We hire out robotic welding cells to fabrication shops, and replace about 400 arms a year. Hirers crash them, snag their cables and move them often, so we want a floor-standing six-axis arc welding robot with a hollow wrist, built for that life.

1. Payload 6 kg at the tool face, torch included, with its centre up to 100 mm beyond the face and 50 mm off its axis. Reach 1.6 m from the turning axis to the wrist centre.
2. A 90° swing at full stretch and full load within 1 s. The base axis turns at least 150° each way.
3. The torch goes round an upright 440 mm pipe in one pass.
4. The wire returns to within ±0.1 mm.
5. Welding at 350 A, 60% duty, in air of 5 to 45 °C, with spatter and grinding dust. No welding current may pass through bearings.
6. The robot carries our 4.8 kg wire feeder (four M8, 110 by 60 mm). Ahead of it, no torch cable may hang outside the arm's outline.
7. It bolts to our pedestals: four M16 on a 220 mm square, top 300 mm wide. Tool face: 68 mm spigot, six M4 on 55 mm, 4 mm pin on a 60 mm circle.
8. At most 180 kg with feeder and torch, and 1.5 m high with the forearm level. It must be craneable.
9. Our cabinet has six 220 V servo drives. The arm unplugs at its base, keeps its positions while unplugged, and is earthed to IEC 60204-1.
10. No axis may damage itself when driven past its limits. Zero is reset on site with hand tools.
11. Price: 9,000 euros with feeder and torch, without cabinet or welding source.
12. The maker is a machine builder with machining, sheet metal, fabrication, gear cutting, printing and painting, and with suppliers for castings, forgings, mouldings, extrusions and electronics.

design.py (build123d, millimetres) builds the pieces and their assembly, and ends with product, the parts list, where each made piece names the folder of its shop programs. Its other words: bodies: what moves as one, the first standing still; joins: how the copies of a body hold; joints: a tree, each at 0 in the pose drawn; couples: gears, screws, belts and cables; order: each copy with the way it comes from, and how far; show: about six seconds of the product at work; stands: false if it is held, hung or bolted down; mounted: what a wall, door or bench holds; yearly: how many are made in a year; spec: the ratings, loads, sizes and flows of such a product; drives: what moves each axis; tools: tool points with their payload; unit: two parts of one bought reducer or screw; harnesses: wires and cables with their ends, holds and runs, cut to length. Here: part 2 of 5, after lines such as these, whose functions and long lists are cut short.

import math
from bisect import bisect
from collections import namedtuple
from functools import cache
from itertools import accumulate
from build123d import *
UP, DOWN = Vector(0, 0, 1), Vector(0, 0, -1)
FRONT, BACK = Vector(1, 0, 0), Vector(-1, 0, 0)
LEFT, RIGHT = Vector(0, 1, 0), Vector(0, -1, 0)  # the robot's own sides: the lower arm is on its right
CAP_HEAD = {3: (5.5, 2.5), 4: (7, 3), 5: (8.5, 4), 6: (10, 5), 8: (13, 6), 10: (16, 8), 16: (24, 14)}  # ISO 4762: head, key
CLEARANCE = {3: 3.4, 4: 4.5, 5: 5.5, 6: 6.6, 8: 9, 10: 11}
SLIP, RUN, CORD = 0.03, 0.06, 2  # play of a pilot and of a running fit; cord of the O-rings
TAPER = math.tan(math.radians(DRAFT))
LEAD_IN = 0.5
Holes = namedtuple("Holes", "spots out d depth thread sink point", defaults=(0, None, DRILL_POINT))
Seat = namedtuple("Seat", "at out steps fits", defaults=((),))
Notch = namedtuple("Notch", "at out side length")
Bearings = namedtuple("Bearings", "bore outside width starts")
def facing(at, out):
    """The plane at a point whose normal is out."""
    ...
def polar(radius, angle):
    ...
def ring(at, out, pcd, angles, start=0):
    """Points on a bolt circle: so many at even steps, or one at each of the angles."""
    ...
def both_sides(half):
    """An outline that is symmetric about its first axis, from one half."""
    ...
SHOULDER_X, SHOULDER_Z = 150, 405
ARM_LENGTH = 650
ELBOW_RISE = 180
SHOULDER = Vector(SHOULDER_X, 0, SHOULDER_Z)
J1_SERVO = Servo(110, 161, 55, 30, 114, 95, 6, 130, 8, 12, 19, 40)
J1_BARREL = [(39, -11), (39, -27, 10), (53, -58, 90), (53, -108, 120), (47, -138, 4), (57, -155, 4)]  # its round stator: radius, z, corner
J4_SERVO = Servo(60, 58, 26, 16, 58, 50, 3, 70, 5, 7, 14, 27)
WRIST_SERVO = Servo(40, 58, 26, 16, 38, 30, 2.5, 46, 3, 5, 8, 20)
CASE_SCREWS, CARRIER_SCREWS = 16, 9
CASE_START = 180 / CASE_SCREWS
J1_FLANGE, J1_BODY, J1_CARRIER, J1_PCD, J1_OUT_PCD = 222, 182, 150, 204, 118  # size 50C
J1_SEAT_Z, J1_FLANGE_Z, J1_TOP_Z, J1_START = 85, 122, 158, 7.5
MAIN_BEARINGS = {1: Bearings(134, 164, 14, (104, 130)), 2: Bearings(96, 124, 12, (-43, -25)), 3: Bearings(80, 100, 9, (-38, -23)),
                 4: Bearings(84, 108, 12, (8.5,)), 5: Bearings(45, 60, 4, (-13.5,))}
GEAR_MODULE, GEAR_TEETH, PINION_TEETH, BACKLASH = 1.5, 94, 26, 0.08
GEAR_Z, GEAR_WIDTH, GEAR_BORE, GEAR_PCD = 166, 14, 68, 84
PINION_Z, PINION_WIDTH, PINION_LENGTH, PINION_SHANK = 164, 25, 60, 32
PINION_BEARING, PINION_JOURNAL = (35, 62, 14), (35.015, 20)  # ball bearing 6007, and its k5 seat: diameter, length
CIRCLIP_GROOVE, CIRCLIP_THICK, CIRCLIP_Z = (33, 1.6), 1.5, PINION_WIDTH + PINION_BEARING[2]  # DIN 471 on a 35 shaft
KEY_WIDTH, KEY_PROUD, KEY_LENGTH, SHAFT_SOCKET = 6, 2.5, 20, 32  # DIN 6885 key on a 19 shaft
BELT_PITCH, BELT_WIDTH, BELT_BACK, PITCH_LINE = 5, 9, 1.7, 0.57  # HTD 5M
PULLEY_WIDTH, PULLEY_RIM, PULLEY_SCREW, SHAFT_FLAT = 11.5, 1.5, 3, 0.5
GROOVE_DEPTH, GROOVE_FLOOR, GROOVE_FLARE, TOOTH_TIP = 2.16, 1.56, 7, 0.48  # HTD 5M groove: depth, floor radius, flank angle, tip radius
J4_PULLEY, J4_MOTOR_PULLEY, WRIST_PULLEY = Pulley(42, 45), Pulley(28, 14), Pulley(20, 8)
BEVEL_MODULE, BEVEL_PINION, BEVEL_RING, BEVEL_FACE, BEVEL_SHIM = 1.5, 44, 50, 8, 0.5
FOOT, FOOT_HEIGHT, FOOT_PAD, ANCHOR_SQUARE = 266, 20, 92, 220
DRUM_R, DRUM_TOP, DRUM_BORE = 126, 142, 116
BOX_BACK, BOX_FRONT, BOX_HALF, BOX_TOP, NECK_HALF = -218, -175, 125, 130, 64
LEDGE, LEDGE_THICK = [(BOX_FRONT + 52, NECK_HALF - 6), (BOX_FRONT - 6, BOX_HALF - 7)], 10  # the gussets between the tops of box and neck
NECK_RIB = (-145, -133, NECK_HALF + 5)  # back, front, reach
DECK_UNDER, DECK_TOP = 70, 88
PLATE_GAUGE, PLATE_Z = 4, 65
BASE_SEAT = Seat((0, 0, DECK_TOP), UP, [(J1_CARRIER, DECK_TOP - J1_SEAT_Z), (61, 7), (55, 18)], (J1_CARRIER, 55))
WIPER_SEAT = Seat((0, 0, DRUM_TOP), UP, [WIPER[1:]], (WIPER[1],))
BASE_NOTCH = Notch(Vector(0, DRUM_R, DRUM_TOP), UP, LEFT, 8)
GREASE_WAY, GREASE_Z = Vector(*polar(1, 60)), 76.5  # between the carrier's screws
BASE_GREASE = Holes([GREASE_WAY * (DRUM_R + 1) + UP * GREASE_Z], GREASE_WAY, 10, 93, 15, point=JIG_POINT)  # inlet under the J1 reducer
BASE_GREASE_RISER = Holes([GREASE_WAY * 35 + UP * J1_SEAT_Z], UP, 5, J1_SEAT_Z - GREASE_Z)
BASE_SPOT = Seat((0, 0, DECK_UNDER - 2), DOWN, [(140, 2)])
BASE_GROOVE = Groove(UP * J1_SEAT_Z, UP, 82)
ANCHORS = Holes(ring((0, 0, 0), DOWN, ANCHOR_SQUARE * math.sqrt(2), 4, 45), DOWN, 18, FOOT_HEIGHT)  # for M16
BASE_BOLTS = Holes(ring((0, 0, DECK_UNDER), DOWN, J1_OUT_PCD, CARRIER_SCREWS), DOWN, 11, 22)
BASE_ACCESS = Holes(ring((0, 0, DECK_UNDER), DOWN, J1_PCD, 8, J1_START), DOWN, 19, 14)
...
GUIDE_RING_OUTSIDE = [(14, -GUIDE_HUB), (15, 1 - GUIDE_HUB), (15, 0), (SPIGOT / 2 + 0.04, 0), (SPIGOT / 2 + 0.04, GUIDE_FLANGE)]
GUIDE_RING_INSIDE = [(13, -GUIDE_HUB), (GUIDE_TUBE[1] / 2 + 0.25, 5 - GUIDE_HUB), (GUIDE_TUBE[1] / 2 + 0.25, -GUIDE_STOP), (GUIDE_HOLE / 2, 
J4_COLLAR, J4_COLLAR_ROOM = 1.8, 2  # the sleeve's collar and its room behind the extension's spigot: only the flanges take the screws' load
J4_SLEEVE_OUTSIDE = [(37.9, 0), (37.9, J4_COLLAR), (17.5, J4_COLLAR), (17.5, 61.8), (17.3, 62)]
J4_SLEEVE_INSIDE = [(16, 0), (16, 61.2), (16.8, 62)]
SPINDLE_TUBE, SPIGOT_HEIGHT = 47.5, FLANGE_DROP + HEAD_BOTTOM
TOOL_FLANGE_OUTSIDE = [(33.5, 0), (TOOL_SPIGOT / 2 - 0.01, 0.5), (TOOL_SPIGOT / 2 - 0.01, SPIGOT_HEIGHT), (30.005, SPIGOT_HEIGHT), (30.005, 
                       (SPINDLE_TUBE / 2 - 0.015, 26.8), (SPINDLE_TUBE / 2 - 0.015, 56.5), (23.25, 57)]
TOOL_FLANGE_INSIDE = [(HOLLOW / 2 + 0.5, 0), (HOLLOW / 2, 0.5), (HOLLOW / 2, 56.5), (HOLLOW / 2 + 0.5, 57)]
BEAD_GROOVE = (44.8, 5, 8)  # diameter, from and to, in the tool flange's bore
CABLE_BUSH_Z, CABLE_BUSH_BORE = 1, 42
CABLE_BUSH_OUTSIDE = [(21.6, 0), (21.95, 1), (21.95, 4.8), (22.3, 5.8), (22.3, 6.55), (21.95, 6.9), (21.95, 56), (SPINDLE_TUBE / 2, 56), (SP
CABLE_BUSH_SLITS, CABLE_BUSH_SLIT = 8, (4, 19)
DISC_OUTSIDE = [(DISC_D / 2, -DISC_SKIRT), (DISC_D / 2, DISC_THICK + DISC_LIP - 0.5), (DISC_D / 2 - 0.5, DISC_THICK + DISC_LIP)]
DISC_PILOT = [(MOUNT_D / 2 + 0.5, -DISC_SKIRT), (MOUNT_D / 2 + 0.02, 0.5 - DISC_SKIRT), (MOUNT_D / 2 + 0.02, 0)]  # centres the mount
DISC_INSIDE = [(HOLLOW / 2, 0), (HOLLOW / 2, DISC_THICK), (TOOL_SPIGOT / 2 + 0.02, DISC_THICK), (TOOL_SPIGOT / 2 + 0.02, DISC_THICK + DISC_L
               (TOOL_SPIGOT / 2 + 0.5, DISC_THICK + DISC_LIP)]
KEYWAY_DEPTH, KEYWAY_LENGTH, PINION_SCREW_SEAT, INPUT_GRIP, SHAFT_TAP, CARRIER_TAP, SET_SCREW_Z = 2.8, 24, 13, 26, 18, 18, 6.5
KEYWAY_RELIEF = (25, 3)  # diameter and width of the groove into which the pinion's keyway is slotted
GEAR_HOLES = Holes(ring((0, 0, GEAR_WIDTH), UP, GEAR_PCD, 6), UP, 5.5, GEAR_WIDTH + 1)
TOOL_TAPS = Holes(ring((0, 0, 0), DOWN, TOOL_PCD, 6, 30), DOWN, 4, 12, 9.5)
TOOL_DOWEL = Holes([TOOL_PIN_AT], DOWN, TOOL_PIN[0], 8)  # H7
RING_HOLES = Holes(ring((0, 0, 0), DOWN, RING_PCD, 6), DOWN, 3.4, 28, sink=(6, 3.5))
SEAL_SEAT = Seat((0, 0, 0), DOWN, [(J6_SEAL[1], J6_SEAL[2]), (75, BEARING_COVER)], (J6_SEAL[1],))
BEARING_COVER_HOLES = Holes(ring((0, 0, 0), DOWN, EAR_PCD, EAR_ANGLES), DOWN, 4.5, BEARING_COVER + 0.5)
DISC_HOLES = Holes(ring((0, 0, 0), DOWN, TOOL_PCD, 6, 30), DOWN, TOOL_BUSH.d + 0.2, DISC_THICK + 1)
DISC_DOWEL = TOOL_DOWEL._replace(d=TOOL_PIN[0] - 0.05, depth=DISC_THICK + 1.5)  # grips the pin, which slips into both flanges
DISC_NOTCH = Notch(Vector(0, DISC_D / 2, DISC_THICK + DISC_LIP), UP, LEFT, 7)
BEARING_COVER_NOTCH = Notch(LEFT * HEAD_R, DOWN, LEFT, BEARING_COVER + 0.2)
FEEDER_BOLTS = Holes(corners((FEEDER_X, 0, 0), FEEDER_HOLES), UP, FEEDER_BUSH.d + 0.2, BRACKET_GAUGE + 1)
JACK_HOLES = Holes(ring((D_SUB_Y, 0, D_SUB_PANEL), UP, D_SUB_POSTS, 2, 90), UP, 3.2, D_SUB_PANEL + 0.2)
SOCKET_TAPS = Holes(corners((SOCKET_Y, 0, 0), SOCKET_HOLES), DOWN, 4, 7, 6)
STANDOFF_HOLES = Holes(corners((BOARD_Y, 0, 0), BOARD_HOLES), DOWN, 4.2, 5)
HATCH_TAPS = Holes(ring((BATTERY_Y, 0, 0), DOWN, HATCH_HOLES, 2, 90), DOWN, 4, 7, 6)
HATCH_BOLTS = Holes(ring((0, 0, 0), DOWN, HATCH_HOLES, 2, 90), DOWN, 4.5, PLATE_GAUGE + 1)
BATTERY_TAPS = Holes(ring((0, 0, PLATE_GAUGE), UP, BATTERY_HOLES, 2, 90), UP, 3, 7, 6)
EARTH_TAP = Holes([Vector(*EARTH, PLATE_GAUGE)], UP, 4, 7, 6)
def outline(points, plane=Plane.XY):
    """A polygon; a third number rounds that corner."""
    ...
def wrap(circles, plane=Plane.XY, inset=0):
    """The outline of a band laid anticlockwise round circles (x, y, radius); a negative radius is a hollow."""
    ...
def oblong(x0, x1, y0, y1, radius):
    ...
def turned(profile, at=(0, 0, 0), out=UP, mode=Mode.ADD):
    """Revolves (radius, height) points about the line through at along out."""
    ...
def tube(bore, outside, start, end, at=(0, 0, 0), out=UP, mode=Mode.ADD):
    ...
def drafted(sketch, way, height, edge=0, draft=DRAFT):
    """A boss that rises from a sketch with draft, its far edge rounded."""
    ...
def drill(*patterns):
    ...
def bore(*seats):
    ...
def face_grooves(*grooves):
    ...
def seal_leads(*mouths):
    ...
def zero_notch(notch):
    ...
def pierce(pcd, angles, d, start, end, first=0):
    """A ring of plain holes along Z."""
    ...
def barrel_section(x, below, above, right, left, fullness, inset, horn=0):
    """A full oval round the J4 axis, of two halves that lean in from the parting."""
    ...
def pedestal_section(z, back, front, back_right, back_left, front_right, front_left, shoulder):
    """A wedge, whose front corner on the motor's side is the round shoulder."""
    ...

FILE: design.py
# ======== Castings: the skin of each, the room that its cores leave, and the machined piece


@cache
def base_skin():
    edge, pad = FOOT / 2, FOOT / 2 - FOOT_PAD
    foot = both_sides([(edge - 3, pad - 4), (edge, pad), (edge, edge, 12), (pad, edge), (pad - 4, edge - 3), (4 - pad, edge - 3), (-pad, edge),
                       (-edge, edge, 8), (-edge, BOX_HALF - 4), (BOX_FRONT - 10, BOX_HALF - 4)])
    box = both_sides([(-85, NECK_HALF + 16), (-95, NECK_HALF + 16), (-111, NECK_HALF, 20), (BOX_FRONT, NECK_HALF, 12), (BOX_FRONT, BOX_HALF, 8),
                      (BOX_BACK - 20, BOX_HALF, 8)])
    with BuildPart() as skin:
        turned([(0, 0), (DRUM_R + 2.6, 0), (DRUM_R, DRUM_TOP), (0, DRUM_TOP)])
        add(drafted(outline(box), UP, BOX_TOP, 3, 1.1))
        add(drafted(outline(both_sides(LEDGE), Plane.XY.offset(BOX_TOP - LEDGE_THICK)), UP, LEDGE_THICK, draft=1.1))
        add(drafted(outline(oblong(*NECK_RIB[:2], -NECK_RIB[2], NECK_RIB[2], 4)), UP, BOX_TOP - LEDGE_THICK + 1, draft=1.1))
        add(drafted(outline(foot), UP, FOOT_HEIGHT))
        with BuildPart():  # blend between drum and foot
            turned([(0, 10), (DRUM_R + 10, 10), (DRUM_R + 10, FOOT_HEIGHT - 0.2), (DRUM_R + 2, FOOT_HEIGHT - 0.2, 7), (DRUM_R + 1.6, FOOT_HEIGHT + 10),
                    (0, FOOT_HEIGHT + 10)])
            add(drafted(outline(foot), UP, FOOT_HEIGHT + 10), mode=Mode.INTERSECT)
        split(bisect_by=Plane.YZ.offset(BOX_BACK))
    return skin.part


@cache
def base_room():
    """The reducer's well, the ribbed underside and the connector box"""
    with BuildPart() as room:
        turned([(0, -4), (DRUM_BORE + 1, -4), (DRUM_BORE, DECK_UNDER, 4), (76, DECK_UNDER), (74, DECK_UNDER - 2), (24, DECK_UNDER - 2), (24, DECK_TOP),
                (83, DECK_TOP), (88, DECK_TOP - 6), (DRUM_BORE, DECK_TOP - 6, 4), (DRUM_BORE + 1, DRUM_TOP + 4), (0, DRUM_TOP + 4)])
        for angle in RIB_ANGLES:
            extrude(outline([(74, DECK_UNDER + 2), (104, RIB_FOOT), (120, RIB_FOOT), (120, DECK_UNDER + 2)], Plane.XZ.rotated((0, 0, angle))), 4, both=True, mode=Mode.SUBTRACT)
        for angle in RIB_ANGLES[::2]:  # bosses of the loop's floor
            extrude(outline(oblong(101, 124, -7, 7, 4), Plane(UP * RIB_FOOT, x_dir=polar(1, angle))), 18, mode=Mode.SUBTRACT)
        extrude(outline(oblong(-40, 40, 10, 60, 6), Plane.YZ.offset(-100)), -45)
        extrude(outline(oblong(-53, 53, 10, BOX_TOP - 10, 6), Plane.YZ.offset(-128)), -60)
        extrude(outline(oblong(-108, 108, 10, BOX_TOP - 10, 6), Plane.YZ.offset(BOX_FRONT - 10)), BOX_BACK - BOX_FRONT)
        extrude(outline(oblong(-9, 9, -34, 27, 5), Plane(HARNESS_CLIP, x_dir=polar(1, HARNESS_ANGLE))), 30, mode=Mode.SUBTRACT)  # pad of the harness clip
        extrude(outline(oblong(-18, 18, 92, BOX_TOP, 6), Plane.YZ.offset(BASE_EARTH_TAP.spots[0].X)), 44, mode=Mode.SUBTRACT)  # boss of the J1 stop
        extrude(outline(oblong(-32, 32, 98, BOX_TOP, 6), Plane.YZ.offset(BASE_EARTH_TAP.spots[0].X)), 15, mode=Mode.SUBTRACT)  # rail of the earth screws
        tube(0, 20, 78, 120, UP * GREASE_Z, GREASE_WAY, Mode.SUBTRACT)  # round the grease way
    return room.part


def make_base():
    with BuildPart() as base:
        add(base_skin())
        add(base_room(), mode=Mode.SUBTRACT)
        bore(BASE_SEAT, BASE_SPOT, WIPER_SEAT)
        zero_notch(BASE_NOTCH)
        face_grooves(BASE_GROOVE)
        drill(ANCHORS, BASE_BOLTS, BASE_ACCESS, BASE_PLATE_TAPS, BASE_CLIP_TAPS, LOOP_FLOOR_TAPS, J1_STOP_TAP)
        drill(BASE_EARTH_TAP, BASE_BOND_TAPS, BASE_GREASE, BASE_GREASE_RISER)
    return base.part


def scoop(wall=0):
    with BuildPart() as hollow:
        loft([wrap(rim, Plane.XZ.offset(-y - wall), -wall) for y, rim in SCOOP], ruled=True)
    return hollow.part


def turret_side(y, inset=0):
    """The side outline, less the draft that it has taken at y."""
    return wrap(TURRET_SIDE, Plane.XZ.offset(-y), inset + abs(y) * math.tan(math.radians(1.1)))


@cache
def turret_column():
    """Pedestal, shoulder, cheek and stop tab: one face runs over the front of them all."""
    with BuildPart() as column:
        loft([pedestal_section(*row) for row in PEDESTAL])
        loft([pedestal_section(*row) for row in SHOULDER_TOP])
        with Locations((0, CHEEK_BACK, CHEEK_FOOT)):
            Box(500, 100, 200, align=(Align.CENTER, Align.MAX, Align.MIN))
        seat = CHEEK_R + 3 - (J2_MOTOR_Y - CHEEK_BACK) * math.tan(math.radians(CHEEK_CONE))
        turned([(0, CHEEK_BACK), (CHEEK_R + 3, CHEEK_BACK), (seat, J2_MOTOR_Y), (0, J2_MOTOR_Y)], SHOULDER, LEFT)
        extrude(outline(TURRET_FRONT, Plane.YZ), 250, both=True, mode=Mode.INTERSECT)
        extrude(outline(oblong(124, 180, -16, 16, 2), Plane.XY.offset(130)), 34)  # J1 stop tab
        loft([turret_side(y) for y in (-100, 0, 100)], ruled=True, mode=Mode.INTERSECT)
    return column.part


@cache
def turret_skin():
    with BuildPart() as deck:  # the cable box, and the seat of the J1 motor behind it
        add(drafted(outline(CABLE_BOX, Plane.XZ), RIGHT, -CABLE_BOX_Y, draft=1.1))
        add(drafted(outline([(-138, 169, 7), (16, 169, 7), (4, J1_MOTOR_Z + 4), (-158, J1_MOTOR_Z + 4, 4)], Plane.XZ), LEFT, 119, draft=1.1))
        extrude(outline([(30, -130), (30, 20), (-20, 118, 40), (-148, 118, 60), (-162, 0), (-162, -130)]), SHOULDER_Z, mode=Mode.INTERSECT)
        loft([outline(oblong(x, 8, 225, z, 3), Plane.XZ.offset(-y)) for x, y, z in ((-47, -1, 251), (-22, 42, 250))])  # roof of the cable way
    with BuildPart() as skin:
        turned([(0, TURRET_Z), (SKIRT_R, TURRET_Z), (SKIRT_R, SKIRT_TOP, 8), (0, SKIRT_TOP + 14)])
        add([turret_column(), deck.part])
        for way in (LEFT, RIGHT):
            add(drafted(outline(oblong(72, 114, 186, 206, 7), Plane.XZ), way, 138, 3, 1.1))  # lifting ear
        add(drafted(outline(oblong(-143, -119, 232, 253, 5), Plane.XZ), RIGHT, -CABLE_BOX_Y - 1, draft=1.1))  # boss over the cover's rear screw
        turned([(0, -14), (11, -14), (10, 0), (0, 0)], TURRET_BOND_TAP.spots[0], LEFT)
        add(scoop(), mode=Mode.SUBTRACT)
        turned([(0, -24), (18, -24), (17, 0), (0, 0)], TURRET_GROMMET.spots[0], LEFT)
        gland = TURRET_GLAND.spots[0]
        add(drafted(outline(oblong(-10, gland.X + 31 * TAPER, 203, 243, 3), Plane.XZ.offset(-gland.Y - 31)), RIGHT, 49))  # pad of the gland
    return skin.part


@cache
def turret_room():
    """Cable box, cable way over the J1 bore and the hollow of the pedestal"""
    with BuildPart() as room:
        extrude(outline([(-120, 200, 5), (4, 200, 5), (-1, 239, 8), (-125, 228, 8)], Plane.XZ.offset(40)), -CABLE_BOX_Y - 36)
        extrude(outline(oblong(-32, 40, 200, 243, 6), Plane.XZ.offset(-31)), 99)
        loft([pedestal_section(*row) for row in PEDESTAL_ROOM], ruled=True)
        add(scoop(SCOOP_WALL), mode=Mode.SUBTRACT)
        extrude(Pos(0, 0, -SCOOP_WALL) * motor_pockets(7)[0], MOTOR_POCKET, mode=Mode.SUBTRACT)
    return room.part


@cache
def pinion_well():
    """The way of the J1 pinion from the motor down to the centre gear"""
    with BuildPart() as well:
        ledge, floor = PINION_SEAT.at.Z - J1_MOTOR_Z, PINION_Z - 4 - J1_MOTOR_Z
        turned([(0, floor), (24, floor, 3), (24, ledge), (42, ledge, 5), (42, 6), (0, 6)], J1_MOTOR)
    return well.part


def motor_pockets(wall=0):
    """The milled seats of the J1 and the J2 motor."""
    half = J1_SERVO.side / 2 + 1 + wall
    planes = facing(J1_MOTOR, UP).rotated((0, 0, J1_MOTOR_ANGLE)), facing(SHOULDER + LEFT * J2_MOTOR_Y, LEFT)
    return [outline(oblong(-half, half, -half, half, 11), plane) for plane in planes]


def make_turret():
    with BuildPart() as turret:
        add(turret_skin())
        add([turret_room(), pinion_well()], mode=Mode.SUBTRACT)
        for pocket in motor_pockets():
            extrude(pocket, MOTOR_POCKET, mode=Mode.SUBTRACT)
        bore(TURRET_SEAT, J1_MOTOR_SEAT, PINION_SEAT, CHEEK_SEAT)
        drill(TURRET_TAPS, J1_MOTOR_TAPS, CHEEK_TAPS, J2_MOTOR_TAPS, TURRET_COVER_TAPS, J2_STOP_TAP)
        drill(TURRET_GLAND, TURRET_GROMMET, EYE_BOLT_TAPS, TURRET_GREASE, CHEEK_GREASE, TURRET_ZERO, TURRET_BOND_TAP)
        seal_leads(J1_MOTOR_MOUTH, J2_MOTOR_MOUTH)
        zero_notch(TURRET_NOTCH)
    return turret.part


def back_section(z, ridge, crest):
    half = WAIST - 1
    return outline([(0, ridge, crest), (-half, ridge - 41.5), (-half, -134), (half, -134), (half, ridge - 41.5)], Plane.XY.offset(z))


@cache
def lower_arm_skin():
    with BuildPart() as skin:
        add(drafted(outline(ARM_BOW, Plane.YZ), FRONT, HUB_R + 5))
        mirror(about=Plane.YZ)
        extrude(wrap(ARM_SIDE, Plane.XZ), 200, mode=Mode.INTERSECT)
        fillet(skin.edges(Select.NEW), 5)
        loft([back_section(*row) for row in ARM_BACK], ruled=True)
        for way in (FRONT, BACK):
            add(drafted(outline(oblong(-116, J3_STOP_Y + 2, 545, 593, 4), Plane.YZ), way, 19, 3))  # lug of the J3 stop screw
            for z in CLIP_Z:
                add(drafted(outline(oblong(CLIP_Y - 2.5, -140, z - 10, z + 10, 1.5), Plane.YZ), way, 27))
            add(drafted(outline(oblong(-149.5, -131, GUARD_Z - 28, GUARD_Z + 28, 4), Plane.YZ.offset(way.X * (WAIST - 4))), way, 5))
            with BuildPart():  # pad round the core's window
                (length, height), (_, ridge, crest) = WINDOW_PAD, ARM_BACK[-1]
                add(drafted(outline(oblong(-140, -80, GUARD_Z - length / 2, GUARD_Z + length / 2, 3), Plane.YZ), way, WAIST))
                extrude(back_section(0, ridge + height, crest), ARM_LENGTH, mode=Mode.INTERSECT)
        add(drafted(outline(oblong(-112, -95, 96, 116, 4), Plane.YZ), FRONT, 45, 2))
        turned([(0, 0), (60, 0), (62, -8), (0, -8)], ARM_SEAT.at, LEFT)
        turned([(0, 0), (49.5, 0), (50.5, -8), (0, -8)], ARM_TOP_SEAT.at, LEFT)
        for way, lug in ((FRONT, J2_FRONT_LUG), (BACK, J2_REAR_LUG)):
            with BuildPart():
                add(drafted(outline(oblong(*J2_LUG_Y, -120, 120, 4), Plane.YZ), way, 95))
                extrude(outline(lug, Plane.XZ), 120, mode=Mode.INTERSECT)
    return skin.part


@cache
def hub_recesses():
    with BuildPart() as room:
        add(drafted(wrap(HUB_RECESS, Plane.XZ.offset(165)), LEFT, 165 + HUB_SPOT.at[1], 4, 3))
        turned([(0, 0), (45, 0, 4), (47, 50), (0, 50)], TOP_HUB_SPOT.at, RIGHT)
    return room.part


@cache
def arm_hollow():
    with BuildPart() as room:
        extrude(outline(ARM_HOLLOW), ARM_LENGTH)
        extrude(outline(ARM_HOLLOW_BOW, Plane.YZ), WAIST, both=True, mode=Mode.INTERSECT)
        tube(0, CORE_WINDOW, -125, -85, UP * GUARD_Z, LEFT)
    return room.part


def make_lower_arm():
    with BuildPart() as arm:
        add(lower_arm_skin())
        add(hub_recesses(), mode=Mode.SUBTRACT)
        add(arm_hollow(), mode=Mode.SUBTRACT)
        split(bisect_by=facing(LEFT * CLIP_Y, LEFT))  # the pads of clips and stop are faced
        split(bisect_by=facing(LEFT * J3_STOP_Y, RIGHT))
        bore(ARM_SEAT, ARM_TOP_SEAT, HUB_SPOT, TOP_HUB_SPOT, J2_CRADLE)
        face_grooves(*ARM_GROOVES)
        drill(ARM_BOLTS, ARM_TOP_BOLTS, HUB_CAP_TAPS, CLIP_TAPS, J3_STOP_TAP, *GUARD_TAPS, ARM_GREASE, *ARM_ZEROS, ARM_FIXTURE_SINKS)
    return arm.part


def stop_lug(rows, side):
    loft([outline(oblong(*sorted((side * x0, side * x1)), z0, z1, 3), Plane.XZ.offset(-y)) for y, x0, x1, z0, z1 in rows], ruled=True)


@cache
def elbow_skin():
    with BuildPart() as rib:  # the strut's half on the motor's side
        add(drafted(wrap(STRUT_RIB, Plane.XZ), LEFT, 40))
        extrude(outline(STRUT_RIB_EDGE, Plane.YZ), 220, mode=Mode.INTERSECT)
        add(drafted(wrap(STRUT, Plane.XZ), LEFT, 42), mode=Mode.INTERSECT)
        add(drafted(wrap(STRUT, Plane.XZ), LEFT, J3_MOTOR_Y - 2, 4))
        split(bisect_by=facing(Vector(0, 1, -STRUT_R - 0.5), Vector(0, *polar(1, 90 + STRUT_HEEL))))
    with BuildPart() as skin:
        loft([barrel_section(*row, 0, share) for row, share in zip(BARREL, HORN_SHARE)])
        tube(0, 70, 0, 30, ELBOW_GLAND.spots[0], GLAND_WAY, Mode.SUBTRACT)  # the horn's mouth
        loft([barrel_section(BARREL[-1][0] + x, *BARREL[-1][1:], inset) for x, inset in ((0, 0), (5, 1.5), (9, 6), (10.5, 22))], ruled=True)
        turned([(0, 0), (62, 0), (65, -16), (0, -16)], J4_SEAT.at, FRONT)
        add(drafted(wrap(STRUT, Plane.XZ), RIGHT, -J3_CASE_Y - 2, 4))
        add(rib.part)
        loft([wrap(rim, Plane.XZ.offset(-y)) for y, rim in STRUT_FLARE])
        turned([(0, J3_CASE_Y), (66.7, J3_CASE_Y), (67.2, -20), (57, 10), (55, J3_MOTOR_Y), (0, J3_MOTOR_Y)], out=LEFT)
        for face, r in STRUT_BOSSES:
            turned([(0, -12), (r + 2, -12), (r, 0, 1.5), (0, 0)], face, RIGHT)
        for way, reach in ((RIGHT, 30), (LEFT, 10)):
            add(drafted(outline(oblong(-34, BRACKET_FRONT - 1, 84, PAD_Z, 2), Plane.XZ), way, reach, draft=0))  # feeder pad
            add(drafted(outline(oblong(120, 152, 240, 259, 4), Plane.XZ), way, 10, 2))  # rest of the J4 zero gauge
        for rows, side in ((J3_LUG, 1), (J3_LUG, -1), (J3_LUG_ROOT, -1)):
            stop_lug(rows, side)
        pin, eye, port, draw = (holes.spots[0] for holes in (ELBOW_ZERO, ELBOW_EYE_TAP, BELT_PORT, BELT_DRAW_HOLE))
        add(drafted(wrap([(pin.X + 10, pin.Z + 26, 15), (pin.X, pin.Z, 9)], Plane.XZ), RIGHT, -pin.Y))  # boss of the zero pin
        add(drafted(outline(oblong(eye.X - 17, eye.X + 17, 245, eye.Z - eye.Y * TAPER, 4), Plane.XZ), RIGHT, 14 - eye.Y))  # seat of the eye bolt
        add(drafted(wrap([(draw.X, draw.Z, 8), (port.X, port.Z, 17)], Plane.XZ.offset(-80)), LEFT, BELT_PAD_Y - 80))
        grommet = ELBOW_GROMMET.spots[0]
        add(drafted(outline(oblong(79, 113, grommet.Z - grommet.Y * TAPER, 126, 5), Plane.XZ), LEFT, 66, 2))  # pad of the grommet
    return skin.part

@cache
def elbow_room():
    """The barrel's inside with the bosses that stand in it"""
    with BuildPart() as room:
        loft([barrel_section(*row, BARREL_WALL) for row in [(BARREL_BACK - 5, *BARREL[0][1:]), *BARREL[1:]]])
        for spot in ELBOW_COVER_TAPS.spots:
            turned([(0, 6), (7, 6), (7, -20, 5), (0, -20)], spot, BACK, Mode.SUBTRACT)
        for spot in J4_PLATE_TAPS.spots:
            turned([(0, 0), (8, 0), (9, -32), (0, -32)], spot, BACK, Mode.SUBTRACT)
        extrude(outline(oblong(129, 151, ELBOW_RISE - 18, ELBOW_RISE + 36, 8), Plane.XZ.offset(54)), 20, mode=Mode.SUBTRACT)
        clip = ELBOW_CLIP_TAP.spots[0]
        extrude(outline(oblong(clip.Y - 13, clip.Y + 13, clip.Z - 8, 275, 5), Plane.YZ.offset(clip.X)), 38, mode=Mode.SUBTRACT)  # boss of the eye bolt and the loop clip
        turned([(0, -12), (13, -12, 3), (13, -34), (11, -66), (0, -66)], ELBOW_GLAND.spots[0], GLAND_WAY)
    return room.part


@cache
def strut_pocket():
    return drafted(wrap(STRUT_POCKET, Plane.XZ.offset(-J3_MOTOR_Y)), RIGHT, 42, 3, 3)


def make_elbow():
    with BuildPart() as elbow:
        add(elbow_skin())
        add([elbow_room(), strut_pocket()], mode=Mode.SUBTRACT)
        bore(ELBOW_SEAT, J4_SEAT, J4_SPOT)
        drill(ELBOW_TAPS, J3_MOTOR_TAPS, J4_BOLTS, J4_PLATE_TAPS, ELBOW_COVER_TAPS, ELBOW_PAD_TAPS, ELBOW_SIDE_TAPS, STRUT_TAP)
        drill(ELBOW_GLAND, ELBOW_GROMMET, ELBOW_GREASE, ELBOW_ZERO, ELBOW_EYE_TAP, ELBOW_CLIP_TAP, ELBOW_BOND_TAP, BELT_PORT, BELT_DRAW_HOLE)
        seal_leads(J3_MOTOR_MOUTH)
        zero_notch(ELBOW_NOTCH)
    return elbow.part


def barrel_end(*rows):
    """A loft through the outline of the barrel's mouth; rows: distance behind it, and inset."""
    with BuildPart() as end:
        loft([barrel_section(BARREL_BACK - x, *BARREL[0][1:], inset) for x, inset in rows])
    return end.part


def make_elbow_cover():
    with BuildPart() as cover:
        add(barrel_end(*ELBOW_COVER_DOME))
        add(barrel_end(*ELBOW_COVER_RECESS), mode=Mode.SUBTRACT)
        drill(ELBOW_COVER_HOLES, TORCH_CABLE_HOLE)
    return cover.part


def octagon_tube(length):
    """The eight-sided middle of a forearm length; the flats at the parting are crowned for draft."""
    flat, corner = TUBE_FLATS / 2, TUBE_FLATS / 2 * math.tan(math.pi / 8)
    quarter = [(flat, corner, 12), (corner, flat, 12)]
    half = [*quarter, (0, flat + 0.4), *[(-x, y, r) for x, y, r in reversed(quarter)]]
    extrude(outline(both_sides(half), Plane.XY.offset(2)), length - 4)


def tube_flange(d, z, out):
    """A flange whose face is at z, with a collar that runs into the tube."""
    turned([(0, 0), (d / 2 - 1, 0), (d / 2, -1), (d / 2, 1 - FLANGE_THICK), (d / 2 - 1, -FLANGE_THICK), (COLLAR_R, -FLANGE_THICK),
            (COLLAR_R, -FLANGE_THICK - 3), (38, -FLANGE_THICK - 9), (0, -FLANGE_THICK - 9)], (0, 0, z), out)


@cache
def forearm_skin(length, front_flange):
    with BuildPart() as skin:
        octagon_tube(length)
        tube_flange(TUBE_FLANGE, 0, DOWN)
        tube_flange(front_flange, length, UP)
    return skin.part


def spigot(z, out):
    r = SPIGOT / 2 - 0.02
    turned([(0, -1), (r, -1), (r, SPIGOT_LENGTH - LEAD_IN), (r - LEAD_IN, SPIGOT_LENGTH), (0, SPIGOT_LENGTH)], (0, 0, z), out)


def make_forearm_extension():
    with BuildPart() as extension:
        add(forearm_skin(EXTENSION_LENGTH, TUBE_FLANGE))
        spigot(0, DOWN)
        tube(0, TUBE_BORE, -5, EXTENSION_LENGTH, mode=Mode.SUBTRACT)
        bore(EXTENSION_SEAT)
        drill(EXTENSION_BOLTS, EXTENSION_TAPS, REAR_DOWEL, EXTENSION_DOWEL)
        zero_notch(EXTENSION_NOTCH)
    return extension.part


def make_forearm_tube():
    with BuildPart() as forearm:
        add(forearm_skin(TUBE_LENGTH, FORK_FLANGE))
        spigot(0, DOWN)
        spigot(TUBE_LENGTH, UP)
        tube(0, TUBE_BORE, -5, TUBE_LENGTH + 5, mode=Mode.SUBTRACT)
        drill(TUBE_BOLTS, TUBE_FRONT_BOLTS, REAR_DOWEL, TUBE_DOWEL)
    return forearm.part


@cache
def fork_skin():
    with BuildPart() as skin:
        turned([(0, 0), (FORK_FLANGE / 2, 0), (FORK_FLANGE / 2 + 2, 35, 60), (51.5, 108), (0, 108)], FORK_SEAT.at, FRONT)
        for way in (LEFT, RIGHT):
            add(drafted(wrap(ARCH, Plane.XZ, -1.3), way, RIM_Y, draft=1.1))
    return skin.part


@cache
def fork_gap():
    """The bore, the scoop under the arch and the gap between the prongs: the torch cable's way."""
    with BuildPart() as gap:
        extrude(outline([*ARCH_UNDERSIDE, (70, 100), (70, -75), (-215, -75)], Plane.XZ), PRONG_IN, both=True)
        extrude(outline(both_sides([(80, PRONG_IN + 1), (-150, PRONG_IN + 1), (-214, 28, 10)]), Plane.XY.offset(-80)), 190, mode=Mode.INTERSECT)
        extrude(outline([(-284, -75), (-226, -4, 40), (-192, 8, 20), (-160, 2), (-160, -75)], Plane.XZ), 64, both=True)
        with BuildPart():
            turned([(0, -4), (TUBE_BORE / 2, -4), (TUBE_BORE / 2, 20), (41, 45), (41, 100), (0, 100)], FORK_SEAT.at, FRONT)
            extrude(outline([(-300, 40), (-286, 40), (-279, 13), (-250, 13), (-235, 17), (-196, 17), (-180, 16), (-180, -60), (-300, -60)], Plane.XZ), 50, both=True,
                    mode=Mode.INTERSECT)
    return gap.part


@cache
def motor_room():
    """The inside of the arch, with a window for each motor in both webs"""
    with BuildPart() as room:
        extrude(outline([(-270, 23, 5), (-200, 23, 5), (-189, 28.5), (-144, 28.5, 5), (-135, 42, 10), (-133, 74, 5), (-180, 82, 30), (-269, 81, 17)], Plane.XZ), PRONG_IN - 2, both=True)
        with BuildSketch(Plane.XZ):
            with Locations(*[(motor.X, motor.Z) for _, motor in WRIST_SIDES]):
                RectangleRounded(MOTOR_WINDOW, MOTOR_WINDOW, 4)
        extrude(amount=WEB_Y + 3, both=True)
    return room.part


def make_wrist_fork():
    with BuildPart() as fork:
        add(fork_skin())
        add([fork_gap(), motor_room()], mode=Mode.SUBTRACT)
        for way in (LEFT, RIGHT):  # belt chambers and gasket seats
            extrude(wrap(ARCH, Plane.XZ.offset(-way.Y * WEB_Y), RIM_WIDTH), RIM_Y - WEB_Y, dir=way, mode=Mode.SUBTRACT)
            extrude(wrap(ARCH, Plane.XZ.offset(-way.Y * GASKET_Y), RIM_LIP), RIM_Y - GASKET_Y, dir=way, mode=Mode.SUBTRACT)
        tube(0, J5_ABUTMENT, J5_ABUTMENT_Y, WEB_Y, out=RIGHT)
        bore(FORK_SEAT, FORK_GROMMET_SPOT, *PRONG_SEATS)
        drill(FORK_TAPS, FORK_DOWEL, FORK_GROMMET, FORK_BOND_TAP, *PRONG_TAPS, *WRIST_PLATE_TAPS, *WRIST_COVER_TAPS)
        zero_notch(FORK_NOTCH)
    return fork.part


@cache
def wrist_cover_skin():
    return drafted(wrap(ARCH, Plane.XZ.offset(RIM_Y)), RIGHT, COVER_Y - RIM_Y, 6)


@cache
def wrist_cover_recess():
    return drafted(wrap(ARCH, Plane.XZ.offset(RIM_Y - 2), RIM_WIDTH + 0.9), RIGHT, COVER_Y - RIM_Y - COVER_WALL + 2, 2, 3)


@cache
def make_right_wrist_cover():
    with BuildPart() as cover:
        add(wrist_cover_skin())
        add(wrist_cover_recess(), mode=Mode.SUBTRACT)
        bore(PULLEY_RELIEF)
        drill(WRIST_COVER_HOLES[1])
    return cover.part


def make_left_wrist_cover():
    with BuildPart() as cover:
        add(make_right_wrist_cover())
        mirror(about=Plane.XZ, mode=Mode.REPLACE)
    return cover.part


def eared_ring(z):
    """The outline of the head's foot and of the bearing cover."""
    circles = []
    for angle in EAR_ANGLES:
        circles += [(*polar(HEAD_R + 10.2, angle - 17), -10), (*polar(EAR_PCD / 2, angle), EAR_R), (*polar(HEAD_R + 10.2, angle + 17), -10), (0, 0, HEAD_R)]
    return wrap(circles, Plane.XY.offset(z))


@cache
def head_skin():
    with BuildPart() as skin:
        extrude(wrap([(0, 0, HEAD_CHEEK_R), (-18, -44, 8), (18, -44, 8)], Plane.XZ), HEAD_HALF, both=True)
        right, left = HEAD_GAP
        extrude(outline([(0, right), (60, right - 2), (60, left + 2), (0, left), (-60, left + 2), (-60, right - 2)]), 70, both=True, mode=Mode.SUBTRACT)
        turned([(0, HEAD_BOTTOM + 2), (HEAD_R - 0.5, HEAD_BOTTOM + 2), (HEAD_R - 0.5, -34, 10), (38, -21.5, 6), (0, -20)])
        for holes in HEAD_GREASE:
            turned([(0, -10), (7.5, -10), (6.5, 0, 1.5), (0, 0)], holes.spots[0], holes.out)
        with BuildPart():
            extrude(eared_ring(HEAD_FOOT), 24, dir=UP)
            extrude(outline([(-70, -70), (70, -70), (70, -48), (0, -45), (-70, -48)], Plane.XZ), 70, both=True, mode=Mode.INTERSECT)
    return skin.part


def make_head():
    with BuildPart() as head:
        add(head_skin())
        bore(HEAD_SEAT, HEAD_GEAR_SEAT, HEAD_DRIVE_SEAT, HEAD_SPOT)
        tube(0, SPINDLE_GROOVE[0], -SPINDLE_GROOVE[1] / 2, SPINDLE_GROOVE[1] / 2, UP * SPINDLE_GROOVE_Z, mode=Mode.SUBTRACT)
        drill(HEAD_BOLTS, HEAD_TAPS, *HEAD_GREASE)
        zero_notch(HEAD_NOTCH)
    return head.part


# ======== Turned, milled and sheet pieces


def make_j1_sleeve():
    """Guards the harness in the J1 bore and is the lip seal's track"""
    with BuildPart() as sleeve:
        turned(J1_SLEEVE_OUTSIDE + J1_SLEEVE_INSIDE[::-1])
    return sleeve.part


def make_j1_liner():
    """Keeps the harness off the steel of the J1 sleeve"""
    with BuildPart() as liner:
        turned(J1_LINER_OUTSIDE + [(J1_LINER_BORE / 2, J1_LINER_OUTSIDE[k][1], CABLE_LIP) for k in (-1, 0)])
    return liner.part


def make_loop_floor():
    """Closes the base underneath; the harness's loop glides on it as J1 turns"""
    with BuildPart() as floor:
        with BuildSketch():
            Circle(LOOP_FLOOR[0] / 2)
            with Locations(*[(p.X, p.Y) for p in LOOP_FLOOR_TAPS.spots]):
                Circle(CLEARANCE[4] / 2, mode=Mode.SUBTRACT)
        extrude(amount=LOOP_FLOOR[1])
    return floor.part


def make_j4_sleeve():
    """Keeps the wrist's wires off the J4 input shaft"""
    with BuildPart() as sleeve:
        turned(J4_SLEEVE_OUTSIDE + J4_SLEEVE_INSIDE[::-1])
    return sleeve.part


def make_guide_tube():
    """Carries the torch cable along the J4 axis, apart from the wrist's wires"""
    with BuildPart() as guide:
        tube(*GUIDE_TUBE[:2], 0, GUIDE_TUBE[2])
    return guide.part


def make_guide_ring():
    """Sits in the fork, holds the torch cable's grommet and turns round the guide tube's front end; the wrist's wires pass its window"""
    with BuildPart() as guide:
        turned(GUIDE_RING_OUTSIDE + [(GUIDE_HOLE / 2, GUIDE_FLANGE)] + GUIDE_RING_INSIDE[::-1])
        tube(0, GUIDE_KEY[0], GUIDE_FLANGE, GUIDE_FLANGE + GUIDE_KEY[1], (0, FORK_GROMMET_SPOT.at.Z, 0))
        with BuildSketch():
            with Locations((0, SPIGOT / 2)):
                SlotCenterToCenter(SPIGOT - 2 * FORK_GROMMET_SPOT.at.Z, GUIDE_WINDOW, rotation=90)
        extrude(amount=GUIDE_FLANGE + GUIDE_KEY[1], mode=Mode.SUBTRACT)
    return guide.part


def involute_gear(teeth):
    """Spur teeth of 20 degrees, the first on +X."""
    pitch, pressure = GEAR_MODULE * teeth / 2, math.radians(20)
    base, root, tip = pitch * math.cos(pressure), pitch - 1.25 * GEAR_MODULE, pitch + GEAR_MODULE

    def half_tooth(r):
        roll = math.acos(base / max(r, base))
        return math.degrees((math.pi * GEAR_MODULE / 2 - BACKLASH) / (2 * pitch) + math.tan(pressure) - pressure - math.tan(roll) + roll)

    foot, step = max(base, root + 0.4), 360 / teeth
    gap = half_tooth(foot) + math.degrees(0.25 / root)
    with BuildSketch() as gear:
        with BuildLine():
            for a in (k * step for k in range(teeth)):
                for side in (-1, 1):
                    ThreePointArc(*[polar(r, a + side * half_tooth(r)) for r in (foot, (foot + tip) / 2, tip)])
                ThreePointArc(*[polar(tip, a + k * half_tooth(tip)) for k in (-1, 0, 1)])
                Polyline(polar(foot, a + half_tooth(foot)), polar(root, a + gap), polar(root, a + step - gap), polar(foot, a + step - half_tooth(foot)))
        make_face()
    return gear.sketch


def make_centre_gear():
    with BuildPart() as gear:
        extrude(involute_gear(GEAR_TEETH), GEAR_WIDTH, dir=UP)
        bore(Seat((0, 0, 0), DOWN, [(GEAR_BORE, GEAR_WIDTH)], (GEAR_BORE,)))
        drill(GEAR_HOLES)
    return gear.part


def shaft_socket(top, seat):
    """A keyed bore for a motor's shaft, and the hole of the screw that draws it home."""
    r = J1_SERVO.shaft / 2
    turned([(0, -1), (5.5, -1), (5.5, seat), (3.3, seat), (3.3, top - SHAFT_SOCKET), (r, top - SHAFT_SOCKET), (r, top - LEAD_IN), (r + LEAD_IN, top), (0, top)],
           mode=Mode.SUBTRACT)
    with Locations((0, 0, top)):
        Box(r + KEYWAY_DEPTH, KEY_WIDTH, KEYWAY_LENGTH, align=(Align.MIN, Align.CENTER, Align.MAX), mode=Mode.SUBTRACT)


def make_j1_pinion():
    """Its own bearing takes the tooth force, between the ends of the teeth and a circlip"""
    with BuildPart() as pinion:
        extrude(involute_gear(PINION_TEETH), PINION_WIDTH, dir=UP)
        r, seat, end = PINION_SHANK / 2, PINION_JOURNAL[0] / 2, PINION_WIDTH + PINION_JOURNAL[1]
        turned([(0, PINION_WIDTH), (seat, PINION_WIDTH), (seat, end), (r, end + 4), (r, PINION_LENGTH - 1), (r - 1, PINION_LENGTH), (0, PINION_LENGTH)])
        tube(CIRCLIP_GROOVE[0], 2 * seat + 1, CIRCLIP_Z, CIRCLIP_Z + CIRCLIP_GROOVE[1], mode=Mode.SUBTRACT)
        shaft_socket(PINION_LENGTH, PINION_SCREW_SEAT)
        tube(0, KEYWAY_RELIEF[0], KEYWAY_LENGTH, KEYWAY_LENGTH + KEYWAY_RELIEF[1], UP * PINION_LENGTH, DOWN, Mode.SUBTRACT)
    return pinion.part


def pulley_radius(pulley):
    return round(pulley.teeth * BELT_PITCH / (2 * math.pi) - PITCH_LINE, 2)


def pulley_teeth(pulley):
    """HTD 5M grooves, the first on +X."""
    r = pulley_radius(pulley)
    floor = r - GROOVE_DEPTH + GROOVE_FLOOR
    groove = wrap([(floor, 0, GROOVE_FLOOR), (floor + GROOVE_DEPTH, 0, GROOVE_FLOOR + polar(GROOVE_DEPTH, GROOVE_FLARE)[1])])
    with BuildSketch() as teeth:
        Circle(r)
        with PolarLocations(0, pulley.teeth):
            add(groove, mode=Mode.SUBTRACT)
        fillet([corner for corner in teeth.vertices() if Vector(corner).length > r - TOOTH_TIP], TOOTH_TIP)
    return teeth.sketch


def set_screw_ways(pulley):
    """One screw bears on the shaft's flat, the other a quarter turn further."""
    return FRONT, Vector(*polar(1, pulley.teeth // 4 * 360 / pulley.teeth))


def toothed_pulley(pulley):
    """A pulley with one rim; each of its two set screws lies in the floor of a groove, between the flanks"""
    r = pulley_radius(pulley)
    with BuildPart() as wheel:
        tube(0, 2 * r + 5, 0, PULLEY_RIM)
        extrude(pulley_teeth(pulley), PULLEY_WIDTH, dir=UP)
        bore(Seat((0, 0, PULLEY_WIDTH), UP, [(pulley.bore, PULLEY_WIDTH)], (pulley.bore,)))
        for way in set_screw_ways(pulley):
            tube(0, PULLEY_SCREW, 0, r + 1, (0, 0, SET_SCREW_Z), way, Mode.SUBTRACT)
    return wheel.part


def make_j4_pulley():
    return toothed_pulley(J4_PULLEY)


def make_j4_motor_pulley():
    return toothed_pulley(J4_MOTOR_PULLEY)


def make_wrist_pulley():
    return toothed_pulley(WRIST_PULLEY)


def make_tool_flange():
    with BuildPart() as flange:
        turned(TOOL_FLANGE_OUTSIDE + TOOL_FLANGE_INSIDE[::-1])
        tube(0, *BEAD_GROOVE, mode=Mode.SUBTRACT)
        drill(TOOL_TAPS, RING_HOLES, TOOL_DOWEL)
    return flange.part


def make_cable_bush():
    """Snaps into the tool flange by its fingers and keeps the torch cable off its turning bore"""
    with BuildPart() as bush:
        turned(CABLE_BUSH_OUTSIDE + [(CABLE_BUSH_BORE / 2, CABLE_BUSH_OUTSIDE[-1][1], CABLE_LIP), (CABLE_BUSH_BORE / 2, 0)])
        with PolarLocations(CABLE_BUSH_BORE / 2, CABLE_BUSH_SLITS):
            Box(6, *CABLE_BUSH_SLIT, align=(Align.CENTER, Align.CENTER, Align.MIN), mode=Mode.SUBTRACT)
    return bush.part


def make_bearing_cover():
    with BuildPart() as cover:
        extrude(eared_ring(0), BEARING_COVER, dir=UP)
        bore(SEAL_SEAT)
        drill(BEARING_COVER_HOLES)
        zero_notch(BEARING_COVER_NOTCH)
    return cover.part


def make_insulating_disc():
    with BuildPart() as disc:
        turned(DISC_OUTSIDE + (DISC_PILOT + DISC_INSIDE)[::-1])
        drill(DISC_HOLES, DISC_DOWEL)
        zero_notch(DISC_NOTCH)
    return disc.part


def make_feeder_plate():
    """Keeps the welding circuit off the bracket"""
    with BuildPart() as plate:
        with BuildSketch():
            RectangleRounded(*FEEDER_PLATE[:2], 8)
            with GridLocations(*FEEDER_HOLES, 2, 2):
                Circle(FEEDER_BOLTS.d / 2, mode=Mode.SUBTRACT)
        extrude(amount=FEEDER_PLATE[2])
    return plate.part


def d_sub_pocket():
    """The floor against which the jack screws draw the encoder socket's flange"""
    width, height = D_SUB_POCKET
    return outline(oblong(D_SUB_Y - width / 2, D_SUB_Y + width / 2, -height / 2, height / 2, 4.5), Plane.XY.offset(D_SUB_PANEL))


def make_connector_plate():
    """Closes the base; its z is the robot's x"""
    with BuildPart() as plate:
        with BuildSketch():
            RectangleRounded(2 * BOX_HALF - 6, BOX_TOP - 4, 4)
            for y, window in ((SOCKET_Y, SOCKET_WINDOW), (D_SUB_Y, D_SUB_WINDOW), (BATTERY_Y, BATTERY_WINDOW)):
                with Locations((y, 0)):
                    RectangleRounded(*window, 2, mode=Mode.SUBTRACT)
            with Locations(*[(p.Y, p.Z - PLATE_Z) for p in BASE_PLATE_TAPS.spots]):
                Circle(5.5 / 2, mode=Mode.SUBTRACT)
        extrude(amount=PLATE_GAUGE)
        extrude(d_sub_pocket(), PLATE_GAUGE, mode=Mode.SUBTRACT)
        drill(SOCKET_TAPS, HATCH_TAPS, EARTH_TAP, STANDOFF_HOLES, JACK_HOLES)
    return plate.part


def make_battery_hatch():
    """Comes off the connector plate with the cell on its back"""
    with BuildPart() as hatch:
        with BuildSketch():
            RectangleRounded(*HATCH, 6)
        extrude(amount=PLATE_GAUGE)
        drill(HATCH_BOLTS, BATTERY_TAPS)
    return hatch.part


def make_wrist_gasket():
    with BuildPart() as gasket:
        with BuildSketch():
            add(wrap(ARCH, inset=RIM_LIP + 0.4))
            add(wrap(ARCH, inset=RIM_WIDTH + 1.2), mode=Mode.SUBTRACT)
            with Locations(*COVER_SPOTS):
                Circle(4.5 / 2, mode=Mode.SUBTRACT)
        extrude(amount=GASKET_GAUGE)
    return gasket.part


def make_bevel_shim():
    """Sets the mesh of the bevel pair: the fitter picks it from gauges of 0.3 to 0.7, of which this is the middle one"""
    with BuildPart() as shim:
        with BuildSketch():
            Circle(WRIST_OUTPUT / 2 - 0.5)
            with PolarLocations(WRIST_OUT_PCD / 2, 6):
                Circle(4.5 / 2, mode=Mode.SUBTRACT)
        extrude(amount=BEVEL_SHIM)
    return shim.part


def make_encoder_board():
    with BuildPart() as board:
        with BuildSketch():
            Rectangle(*BOARD_SIZE)
            with GridLocations(*BOARD_HOLES, 2, 2):
                Circle(3.2 / 2, mode=Mode.SUBTRACT)
        extrude(amount=BOARD_THICK)
    return board.part


def make_turret_cover():
    with BuildPart() as cover:
        with BuildSketch():
            add(outline(CABLE_BOX))
            offset(amount=-2.5)
            with Locations(*[(p.X, p.Z) for p in TURRET_COVER_TAPS.spots]):
                Circle(4.5 / 2, mode=Mode.SUBTRACT)
        extrude(amount=COVER_GAUGE)
    return cover.part


def make_hub_cap():
    with BuildPart() as cap:
        with BuildSketch():
            Circle(HUB_CAP_D / 2)
            with Locations(*[(p.X, p.Z) for p in HUB_CAP_TAPS.spots]):
                Circle(4.5 / 2, mode=Mode.SUBTRACT)
        extrude(amount=COVER_GAUGE)
    return cap.part


def guard_flats():
    """Half of the guard from its middle outward: length, height at both ends, and the bend that follows."""
    r, (cos, sin) = GUARD_BEND + COVER_GAUGE, polar(1, GUARD_SLANT)
    leg = (WAIST + 1 + COVER_GAUGE - GUARD_WEB / 2 - r) / cos
    tab = GUARD_END - GUARD_TOP - r - leg * sin
    return [(GUARD_WEB / 2, GUARD_LOW, GUARD_LOW, GUARD_SLANT), (leg, GUARD_LOW, GUARD_HIGH, 90 - GUARD_SLANT), (tab, GUARD_HIGH, GUARD_HIGH, 0)]

def make_conduit_guard():
    """A bridge over the conduit; its z runs from the web toward the arm."""
    with BuildPart() as guard:
        frame = Location()
        for length, low, high, angle in guard_flats():
            extrude(outline(both_sides([(length, high / 2), (0, low / 2)]), Plane(frame)), COVER_GAUGE)
            centre = frame * Pos(length, 0, GUARD_BEND + COVER_GAUGE)
            if angle:
                edge = outline([(k * high / 2, -GUARD_BEND - t) for k, t in ((-1, 0), (1, 0), (1, COVER_GAUGE), (-1, COVER_GAUGE))], Plane(centre * Plane.YZ.location))
                revolve(edge, Axis(centre.position, RIGHT), angle)
            frame = centre * Rot(0, -angle, 0) * Pos(0, 0, -GUARD_BEND - COVER_GAUGE)
        mirror(about=Plane.YZ)
        for spot in GUARD_TAPS[0].spots:
            tube(0, 5.5, -50, 50, (0, spot.Z - GUARD_Z, spot.Y - GUARD_TOP), FRONT, Mode.SUBTRACT)
    return guard.part


def make_feeder_bracket():
    """A channel with a tongue for the elbow's pad; its top is at z = 0."""
    t, half, (back, _), (front, _) = BRACKET_GAUGE, BRACKET_HALF, BRACKET_CHEEK[0], BRACKET_CHEEK[-1]
    side = [(half, 0, 2 * t), (half, -80), (half - t, -80), (half - t, -t, t)]
    with BuildPart() as bracket:
        extrude(outline(side + [(-p[0], *p[1:]) for p in reversed(side)], Plane.YZ.offset(back)), front - back)
        extrude(outline([(back, 1), *[(x, -drop) for x, drop in BRACKET_CHEEK], (front, 1)], Plane.XZ), half + 1, both=True, mode=Mode.INTERSECT)
        extrude(outline(both_sides([(BRACKET_FRONT, BRACKET_TONGUE, 5), (front, BRACKET_TONGUE)])), -t)
        with Locations(*[(p.X, p.Y, 0) for p in ELBOW_PAD_TAPS.spots]):
            Hole(CLEARANCE[ELBOW_PAD_TAPS.d] / 2)
        with Locations(TIE_HOLE):
            Hole(6 / 2)
        drill(FEEDER_BOLTS)
        tube(0, CHEEK_HOLE[2], -half, half, (CHEEK_HOLE[0], 0, -CHEEK_HOLE[1]), LEFT, Mode.SUBTRACT)
    return bracket.part


def motor_plate_taps(servo, gauge):
    return Holes(ring((0, 0, gauge), UP, servo.pcd, 4, 45), UP, servo.screw, gauge + 3, gauge + 2)


def motor_plate(servo, gauge, rim, slots, screw, *edge_taps):
    """Carries a motor, and slides along X in two slots to tension its belt"""
    with BuildPart() as plate:
        with BuildSketch():
            add(wrap(rim))
            Circle(servo.pilot / 2 + 0.2, mode=Mode.SUBTRACT)
            with Locations(*slots):
                SlotCenterToCenter(4, screw + 0.5, mode=Mode.SUBTRACT)
        extrude(amount=gauge)
        drill(motor_plate_taps(servo, gauge), *edge_taps)
    return plate.part


def make_j4_motor_plate():
    return motor_plate(J4_SERVO, J4_PLATE_GAUGE, both_sides([(25, 25, 5.5), (J4_SLOT[0] + 2, J4_SLOT[1], 7), (J4_SLOT[0] - 2, J4_SLOT[1], 7), (-25, 25, 5.5)]),
                       both_sides([J4_SLOT]), 5, BELT_DRAW_TAP)


def make_wrist_motor_plate():
    return motor_plate(WRIST_SERVO, WRIST_PLATE_GAUGE, both_sides([(WRIST_SLOT + 2, 0, 6), (16, 16, 5), (-16, 16, 5), (-WRIST_SLOT - 2, 0, 6)]),
                       [(-WRIST_SLOT, 0), (WRIST_SLOT, 0)], 4)


# ======== Bought units. A servo's flange is at z = 0 and its shaft points to +z.


def servo_bearings(servo):
    width = round(0.6 * servo.flange)
    return Bearings(servo.shaft, 2 * servo.shaft + 2, width, (-width - 1, 1 - servo.stator))


@cache
def unit_bearing(size):
    """Both rings and the rolling elements of a bearing in a motor or reducer, as one solid"""
    pitch, ring_wall = (size.bore + size.outside) / 2, (size.outside - size.bore) / 8
    with BuildPart() as bearing:
        tube(size.bore + RUN, size.bore + 2 * ring_wall, 0, size.width)
        tube(size.outside - 2 * ring_wall, size.outside, 0, size.width)
        with Locations(*ring((0, 0, size.width / 2), UP, pitch, min(24, round(0.8 * pitch / ring_wall)))):
            Cylinder(1.25 * ring_wall, 0.6 * size.width)
    return bearing.part


def bearing_rooms(size, play=0):
    for start in size.starts:
        tube(size.bore, size.outside + 20 * play, start - play / 2, start + size.width + play / 2, mode=Mode.SUBTRACT)


def servo_sockets(servo):
    """Mouth and direction of the power socket and of the encoder socket."""
    end = servo.stator + servo.brake + servo.encoder
    if servo is WRIST_SERVO:
        return [(Vector(0, y, -end - 3), DOWN) for y in (-7, 8)]
    proud = 9 if servo.side > 60 else 4
    return [(Vector(-servo.side / 2 - proud, 0, 16 - servo.stator), BACK), (Vector(-servo.cap / 2 - proud, 0, servo.encoder / 2 - end), BACK)]


def socket(servo, index):
    at, out = servo_sockets(servo)[index]
    if servo.side > 60:
        tube(0, (19, 13)[index], (-19, -11)[index], 0, at, out)
    else:
        extrude(outline(oblong(-8, 8, -4, 4, 1), facing(at, out)), -5.5)


def servo_stator(servo):
    half, notch = servo.side / 2, polar(servo.pcd / 2, 45)[0] - CAP_HEAD[servo.screw][0] / 2 - 0.5
    quarter = [(half, notch, 1), (notch, notch, 2), (notch, half, 1)]
    with BuildPart() as stator:
        extrude(outline(oblong(-half, half, -half, half, servo.side / 10)), -servo.flange)
        if servo is J1_SERVO:
            turned([(0, J1_BARREL[0][1]), *J1_BARREL, (servo.cap / 2, -servo.stator), (0, -servo.stator)])
        else:
            extrude(outline(both_sides(quarter + [(-x, y, r) for x, y, r in reversed(quarter)])), -servo.stator)
        tube(0, servo.pilot - SLIP, 0, servo.pilot_h)
        if servo.side > 60:
            seal_groove(servo.pilot, servo.pilot_h / 2)
        tube(0, 0.56 * servo.side, servo.flange - servo.stator, -servo.flange, mode=Mode.SUBTRACT)
        bearing_rooms(servo_bearings(servo))
        tube(0, servo.shaft + RUN, -servo.stator, servo.pilot_h, mode=Mode.SUBTRACT)
        pierce(servo.pcd, 4, CLEARANCE[servo.screw], 0, -servo.flange, 45)
        if servo is not WRIST_SERVO:
            socket(servo, 0)
    return stator.part


def servo_brake(servo):
    """Coil body and plates round the rotor's friction disc."""
    with BuildPart() as brake:
        tube(servo.shaft + 1, servo.cap, -servo.stator - servo.brake, -servo.stator)
        tube(0, 0.7 * servo.cap + 1, -servo.stator - 9, -servo.stator - 5, mode=Mode.SUBTRACT)
    return brake.part


def servo_encoder(servo):
    top = -servo.stator - servo.brake
    with BuildPart() as encoder:
        turned([(0, top), (servo.cap / 2, top), (servo.cap / 2, top - servo.encoder, servo.cap / 25), (0, top - servo.encoder)])
        socket(servo, 1)
        if servo is WRIST_SERVO:
            socket(servo, 0)
        tube(0, servo.cap - 8, top - servo.encoder + 4, top - 2, mode=Mode.SUBTRACT)
        tube(0, servo.shaft + 1, top - 3, top, mode=Mode.SUBTRACT)
    return encoder.part


def shaft_flat(d, start, end):
    with Locations((d / 2 - SHAFT_FLAT, 0, (start + end) / 2)):
        Box(2, d, end - start, align=(Align.MIN, Align.CENTER, Align.CENTER), mode=Mode.SUBTRACT)


def servo_rotor(servo):
    """Shaft, magnets, brake disc and code disc."""
    back = -servo.stator - servo.brake - 8
    with BuildPart() as rotor:
        tube(0, servo.shaft - 0.01, back, servo.shaft_l)
        tube(0, 0.56 * servo.side - 1, servo.flange + 0.5 - servo.stator, -servo.flange - 0.5)
        tube(0, 0.7 * servo.cap, -servo.stator - 8.8, -servo.stator - 5.2)
        tube(0, 0.5 * servo.cap, back, back + 2)
        if servo.side > 60:
            with Locations((servo.shaft / 2, 0, servo.shaft_l - SHAFT_SOCKET + 2 + KEY_LENGTH / 2)):
                Box(2 * KEY_PROUD, KEY_WIDTH - 0.02, KEY_LENGTH)
            tube(0, 6, servo.shaft_l - SHAFT_TAP, servo.shaft_l, mode=Mode.SUBTRACT)
        else:
            shaft_flat(servo.shaft, servo.shaft_l - 14, servo.shaft_l)
    return rotor.part


def seal_groove(d, z):
    tube(d - 1.6 * CORD, d + 1, z - 0.7 * CORD, z + 0.7 * CORD, mode=Mode.SUBTRACT)


def cord_ring(mean, cord=CORD):
    with BuildPart() as seal:
        Torus(mean / 2, cord / 2)
    return seal.part


def make_spindle_seal():
    """A quad ring: two lips run on the spindle, with grease between them; its lobes are drawn with flat tips"""
    half, mean = SPINDLE_CORD / 2, (SPINDLE_TUBE + SPINDLE_GROOVE[0]) / 4
    lobe = [Vector(x, z) * half for x, z in ((0.75, 0), (1, 0.7), (0.7, 1))]
    section = [corner.rotate(Axis.Z, angle) for angle in range(0, 360, 90) for corner in lobe]
    with BuildPart() as seal:
        turned([(mean + corner.X, corner.Y) for corner in section])
    return seal.part


def o_ring(seat):
    """In the groove of a pilot: 20% squeeze, 70% fill."""
    return cord_ring(seat - 0.6 * CORD)


def race(d, start, end, play=0, mode=Mode.ADD):
    """The ridge by which one ring of a unit runs in the other."""
    tube(0, d + play, start - play / 2, end + play / 2, mode=mode)


def make_j1_reducer_case():
    with BuildPart() as case:
        tube(J1_CARRIER + RUN, J1_BODY - SLIP, J1_SEAT_Z + 7, J1_TOP_Z)
        tube(J1_BODY - 2, J1_FLANGE, J1_FLANGE_Z, TURRET_Z)
        bearing_rooms(MAIN_BEARINGS[1])
        seal_groove(J1_BODY, TURRET_Z + 7)
        pierce(J1_PCD, 8, 11, J1_FLANGE_Z, TURRET_Z, -J1_START)
    return case.part


def make_j1_reducer_carrier():
    with BuildPart() as carrier:
        tube(0, J1_CARRIER - SLIP, J1_SEAT_Z, J1_TOP_Z - 8)
        bearing_rooms(MAIN_BEARINGS[1], RUN)
        race(76, J1_SEAT_Z, J1_TOP_Z, RUN, Mode.SUBTRACT)
        race(84, J1_SEAT_Z + 30, J1_SEAT_Z + 45, RUN, Mode.SUBTRACT)
        pierce(J1_OUT_PCD, CARRIER_SCREWS, 10, J1_SEAT_Z, J1_SEAT_Z + CARRIER_TAP)
    return carrier.part


def make_j1_reducer_input():
    with BuildPart() as shaft:
        race(76, J1_SEAT_Z + 12, J1_TOP_Z)
        race(84, J1_SEAT_Z + 30, J1_SEAT_Z + 45)
        tube(0, 98, J1_TOP_Z - 7, GEAR_Z)
        tube(0, GEAR_BORE - SLIP, GEAR_Z, GEAR_Z + 8)
        tube(0, 60, J1_SEAT_Z, GEAR_Z + 8, mode=Mode.SUBTRACT)
        pierce(GEAR_PCD, 6, 5, GEAR_Z - 13, GEAR_Z)
    return shaft.part


def cycloid_case(unit, bearings):
    """The pin housing of a two-stage cycloidal reducer, whose output face is at z = 0."""
    with BuildPart() as case:
        tube(unit.carrier + RUN, unit.body - SLIP, -unit.flange_to - 10, -6)
        tube(unit.body - 2, unit.flange, -unit.flange_to, -unit.flange_from)
        bearing_rooms(bearings)
        seal_groove(unit.body, -unit.flange_to - 5)
        pierce(unit.pcd, CASE_SCREWS, CLEARANCE[unit.screw], -unit.flange_to, -unit.flange_from, CASE_START)
    return case.part


def cycloid_carrier(unit, bearings):
    """Carrier, crankshafts, discs and output seal as one solid"""
    with BuildPart() as carrier:
        tube(0, unit.carrier - SLIP, -unit.length, 0)
        bearing_rooms(bearings, RUN)
        tube(0, PINION_SHANK + 1, -unit.length, 0, mode=Mode.SUBTRACT)
        pierce(unit.out_pcd, CARRIER_SCREWS, unit.out_screw, -CARRIER_TAP, 0)
    return carrier.part


def input_gear(length):
    with BuildPart() as gear:
        tube(0, PINION_SHANK, 12, length)
        tube(0, 20, 0, 12)
        shaft_socket(length, length - SHAFT_SOCKET - INPUT_GRIP)
    return gear.part


def make_j4_reducer_case():
    bearing = MAIN_BEARINGS[4]
    with BuildPart() as case:
        tube(J4_PULLEY.bore + RUN, J4_CASE - SLIP, 0, J4_CASE_LENGTH - 0.1)
        tube(0, bearing.bore + 1, bearing.starts[0] - RUN / 2, J4_CASE_LENGTH, mode=Mode.SUBTRACT)
        bearing_rooms(bearing)
        pierce(J4_PCD, 8, 5, 0, J4_TAP, 22.5)
    return case.part


def make_j4_reducer_output():
    top, bearing = J4_OUTPUT_X - J4_CASE_X, MAIN_BEARINGS[4]
    inside, floor = J4_BORE / 2, top - SPIGOT_LENGTH - J4_COLLAR_ROOM
    with BuildPart() as output:
        turned([(inside, J4_CASE_LENGTH), (J4_CASE / 2 + RUN, J4_CASE_LENGTH), (J4_CASE / 2 + RUN, 11.5), (TUBE_FLANGE / 2, 11.5), (TUBE_FLANGE / 2, top - 1),
                (TUBE_FLANGE / 2 - 1, top), (SPIGOT / 2, top), (SPIGOT / 2, floor), (inside, floor)])
        tube(80 + RUN, bearing.bore, bearing.starts[0], J4_CASE_LENGTH)
        pierce(TUBE_PCD, TUBE_ANGLES, 6, top - J4_TAP, top)
        with BuildSketch(Plane.XY.offset(top)):  # a radial slot, so that the dowel only clocks what the spigot centres
            with Locations(REAR_DOWEL.spots[0]):
                SlotCenterToCenter(DOWEL_SLOT, DOWEL[0] + PIN_PLAY, rotation=90)
        extrude(amount=-DOWEL[1] / 2 - 1, mode=Mode.SUBTRACT)
        zero_notch(Notch(EXTENSION_NOTCH.at + UP * top, UP, LEFT, top))
    return output.part
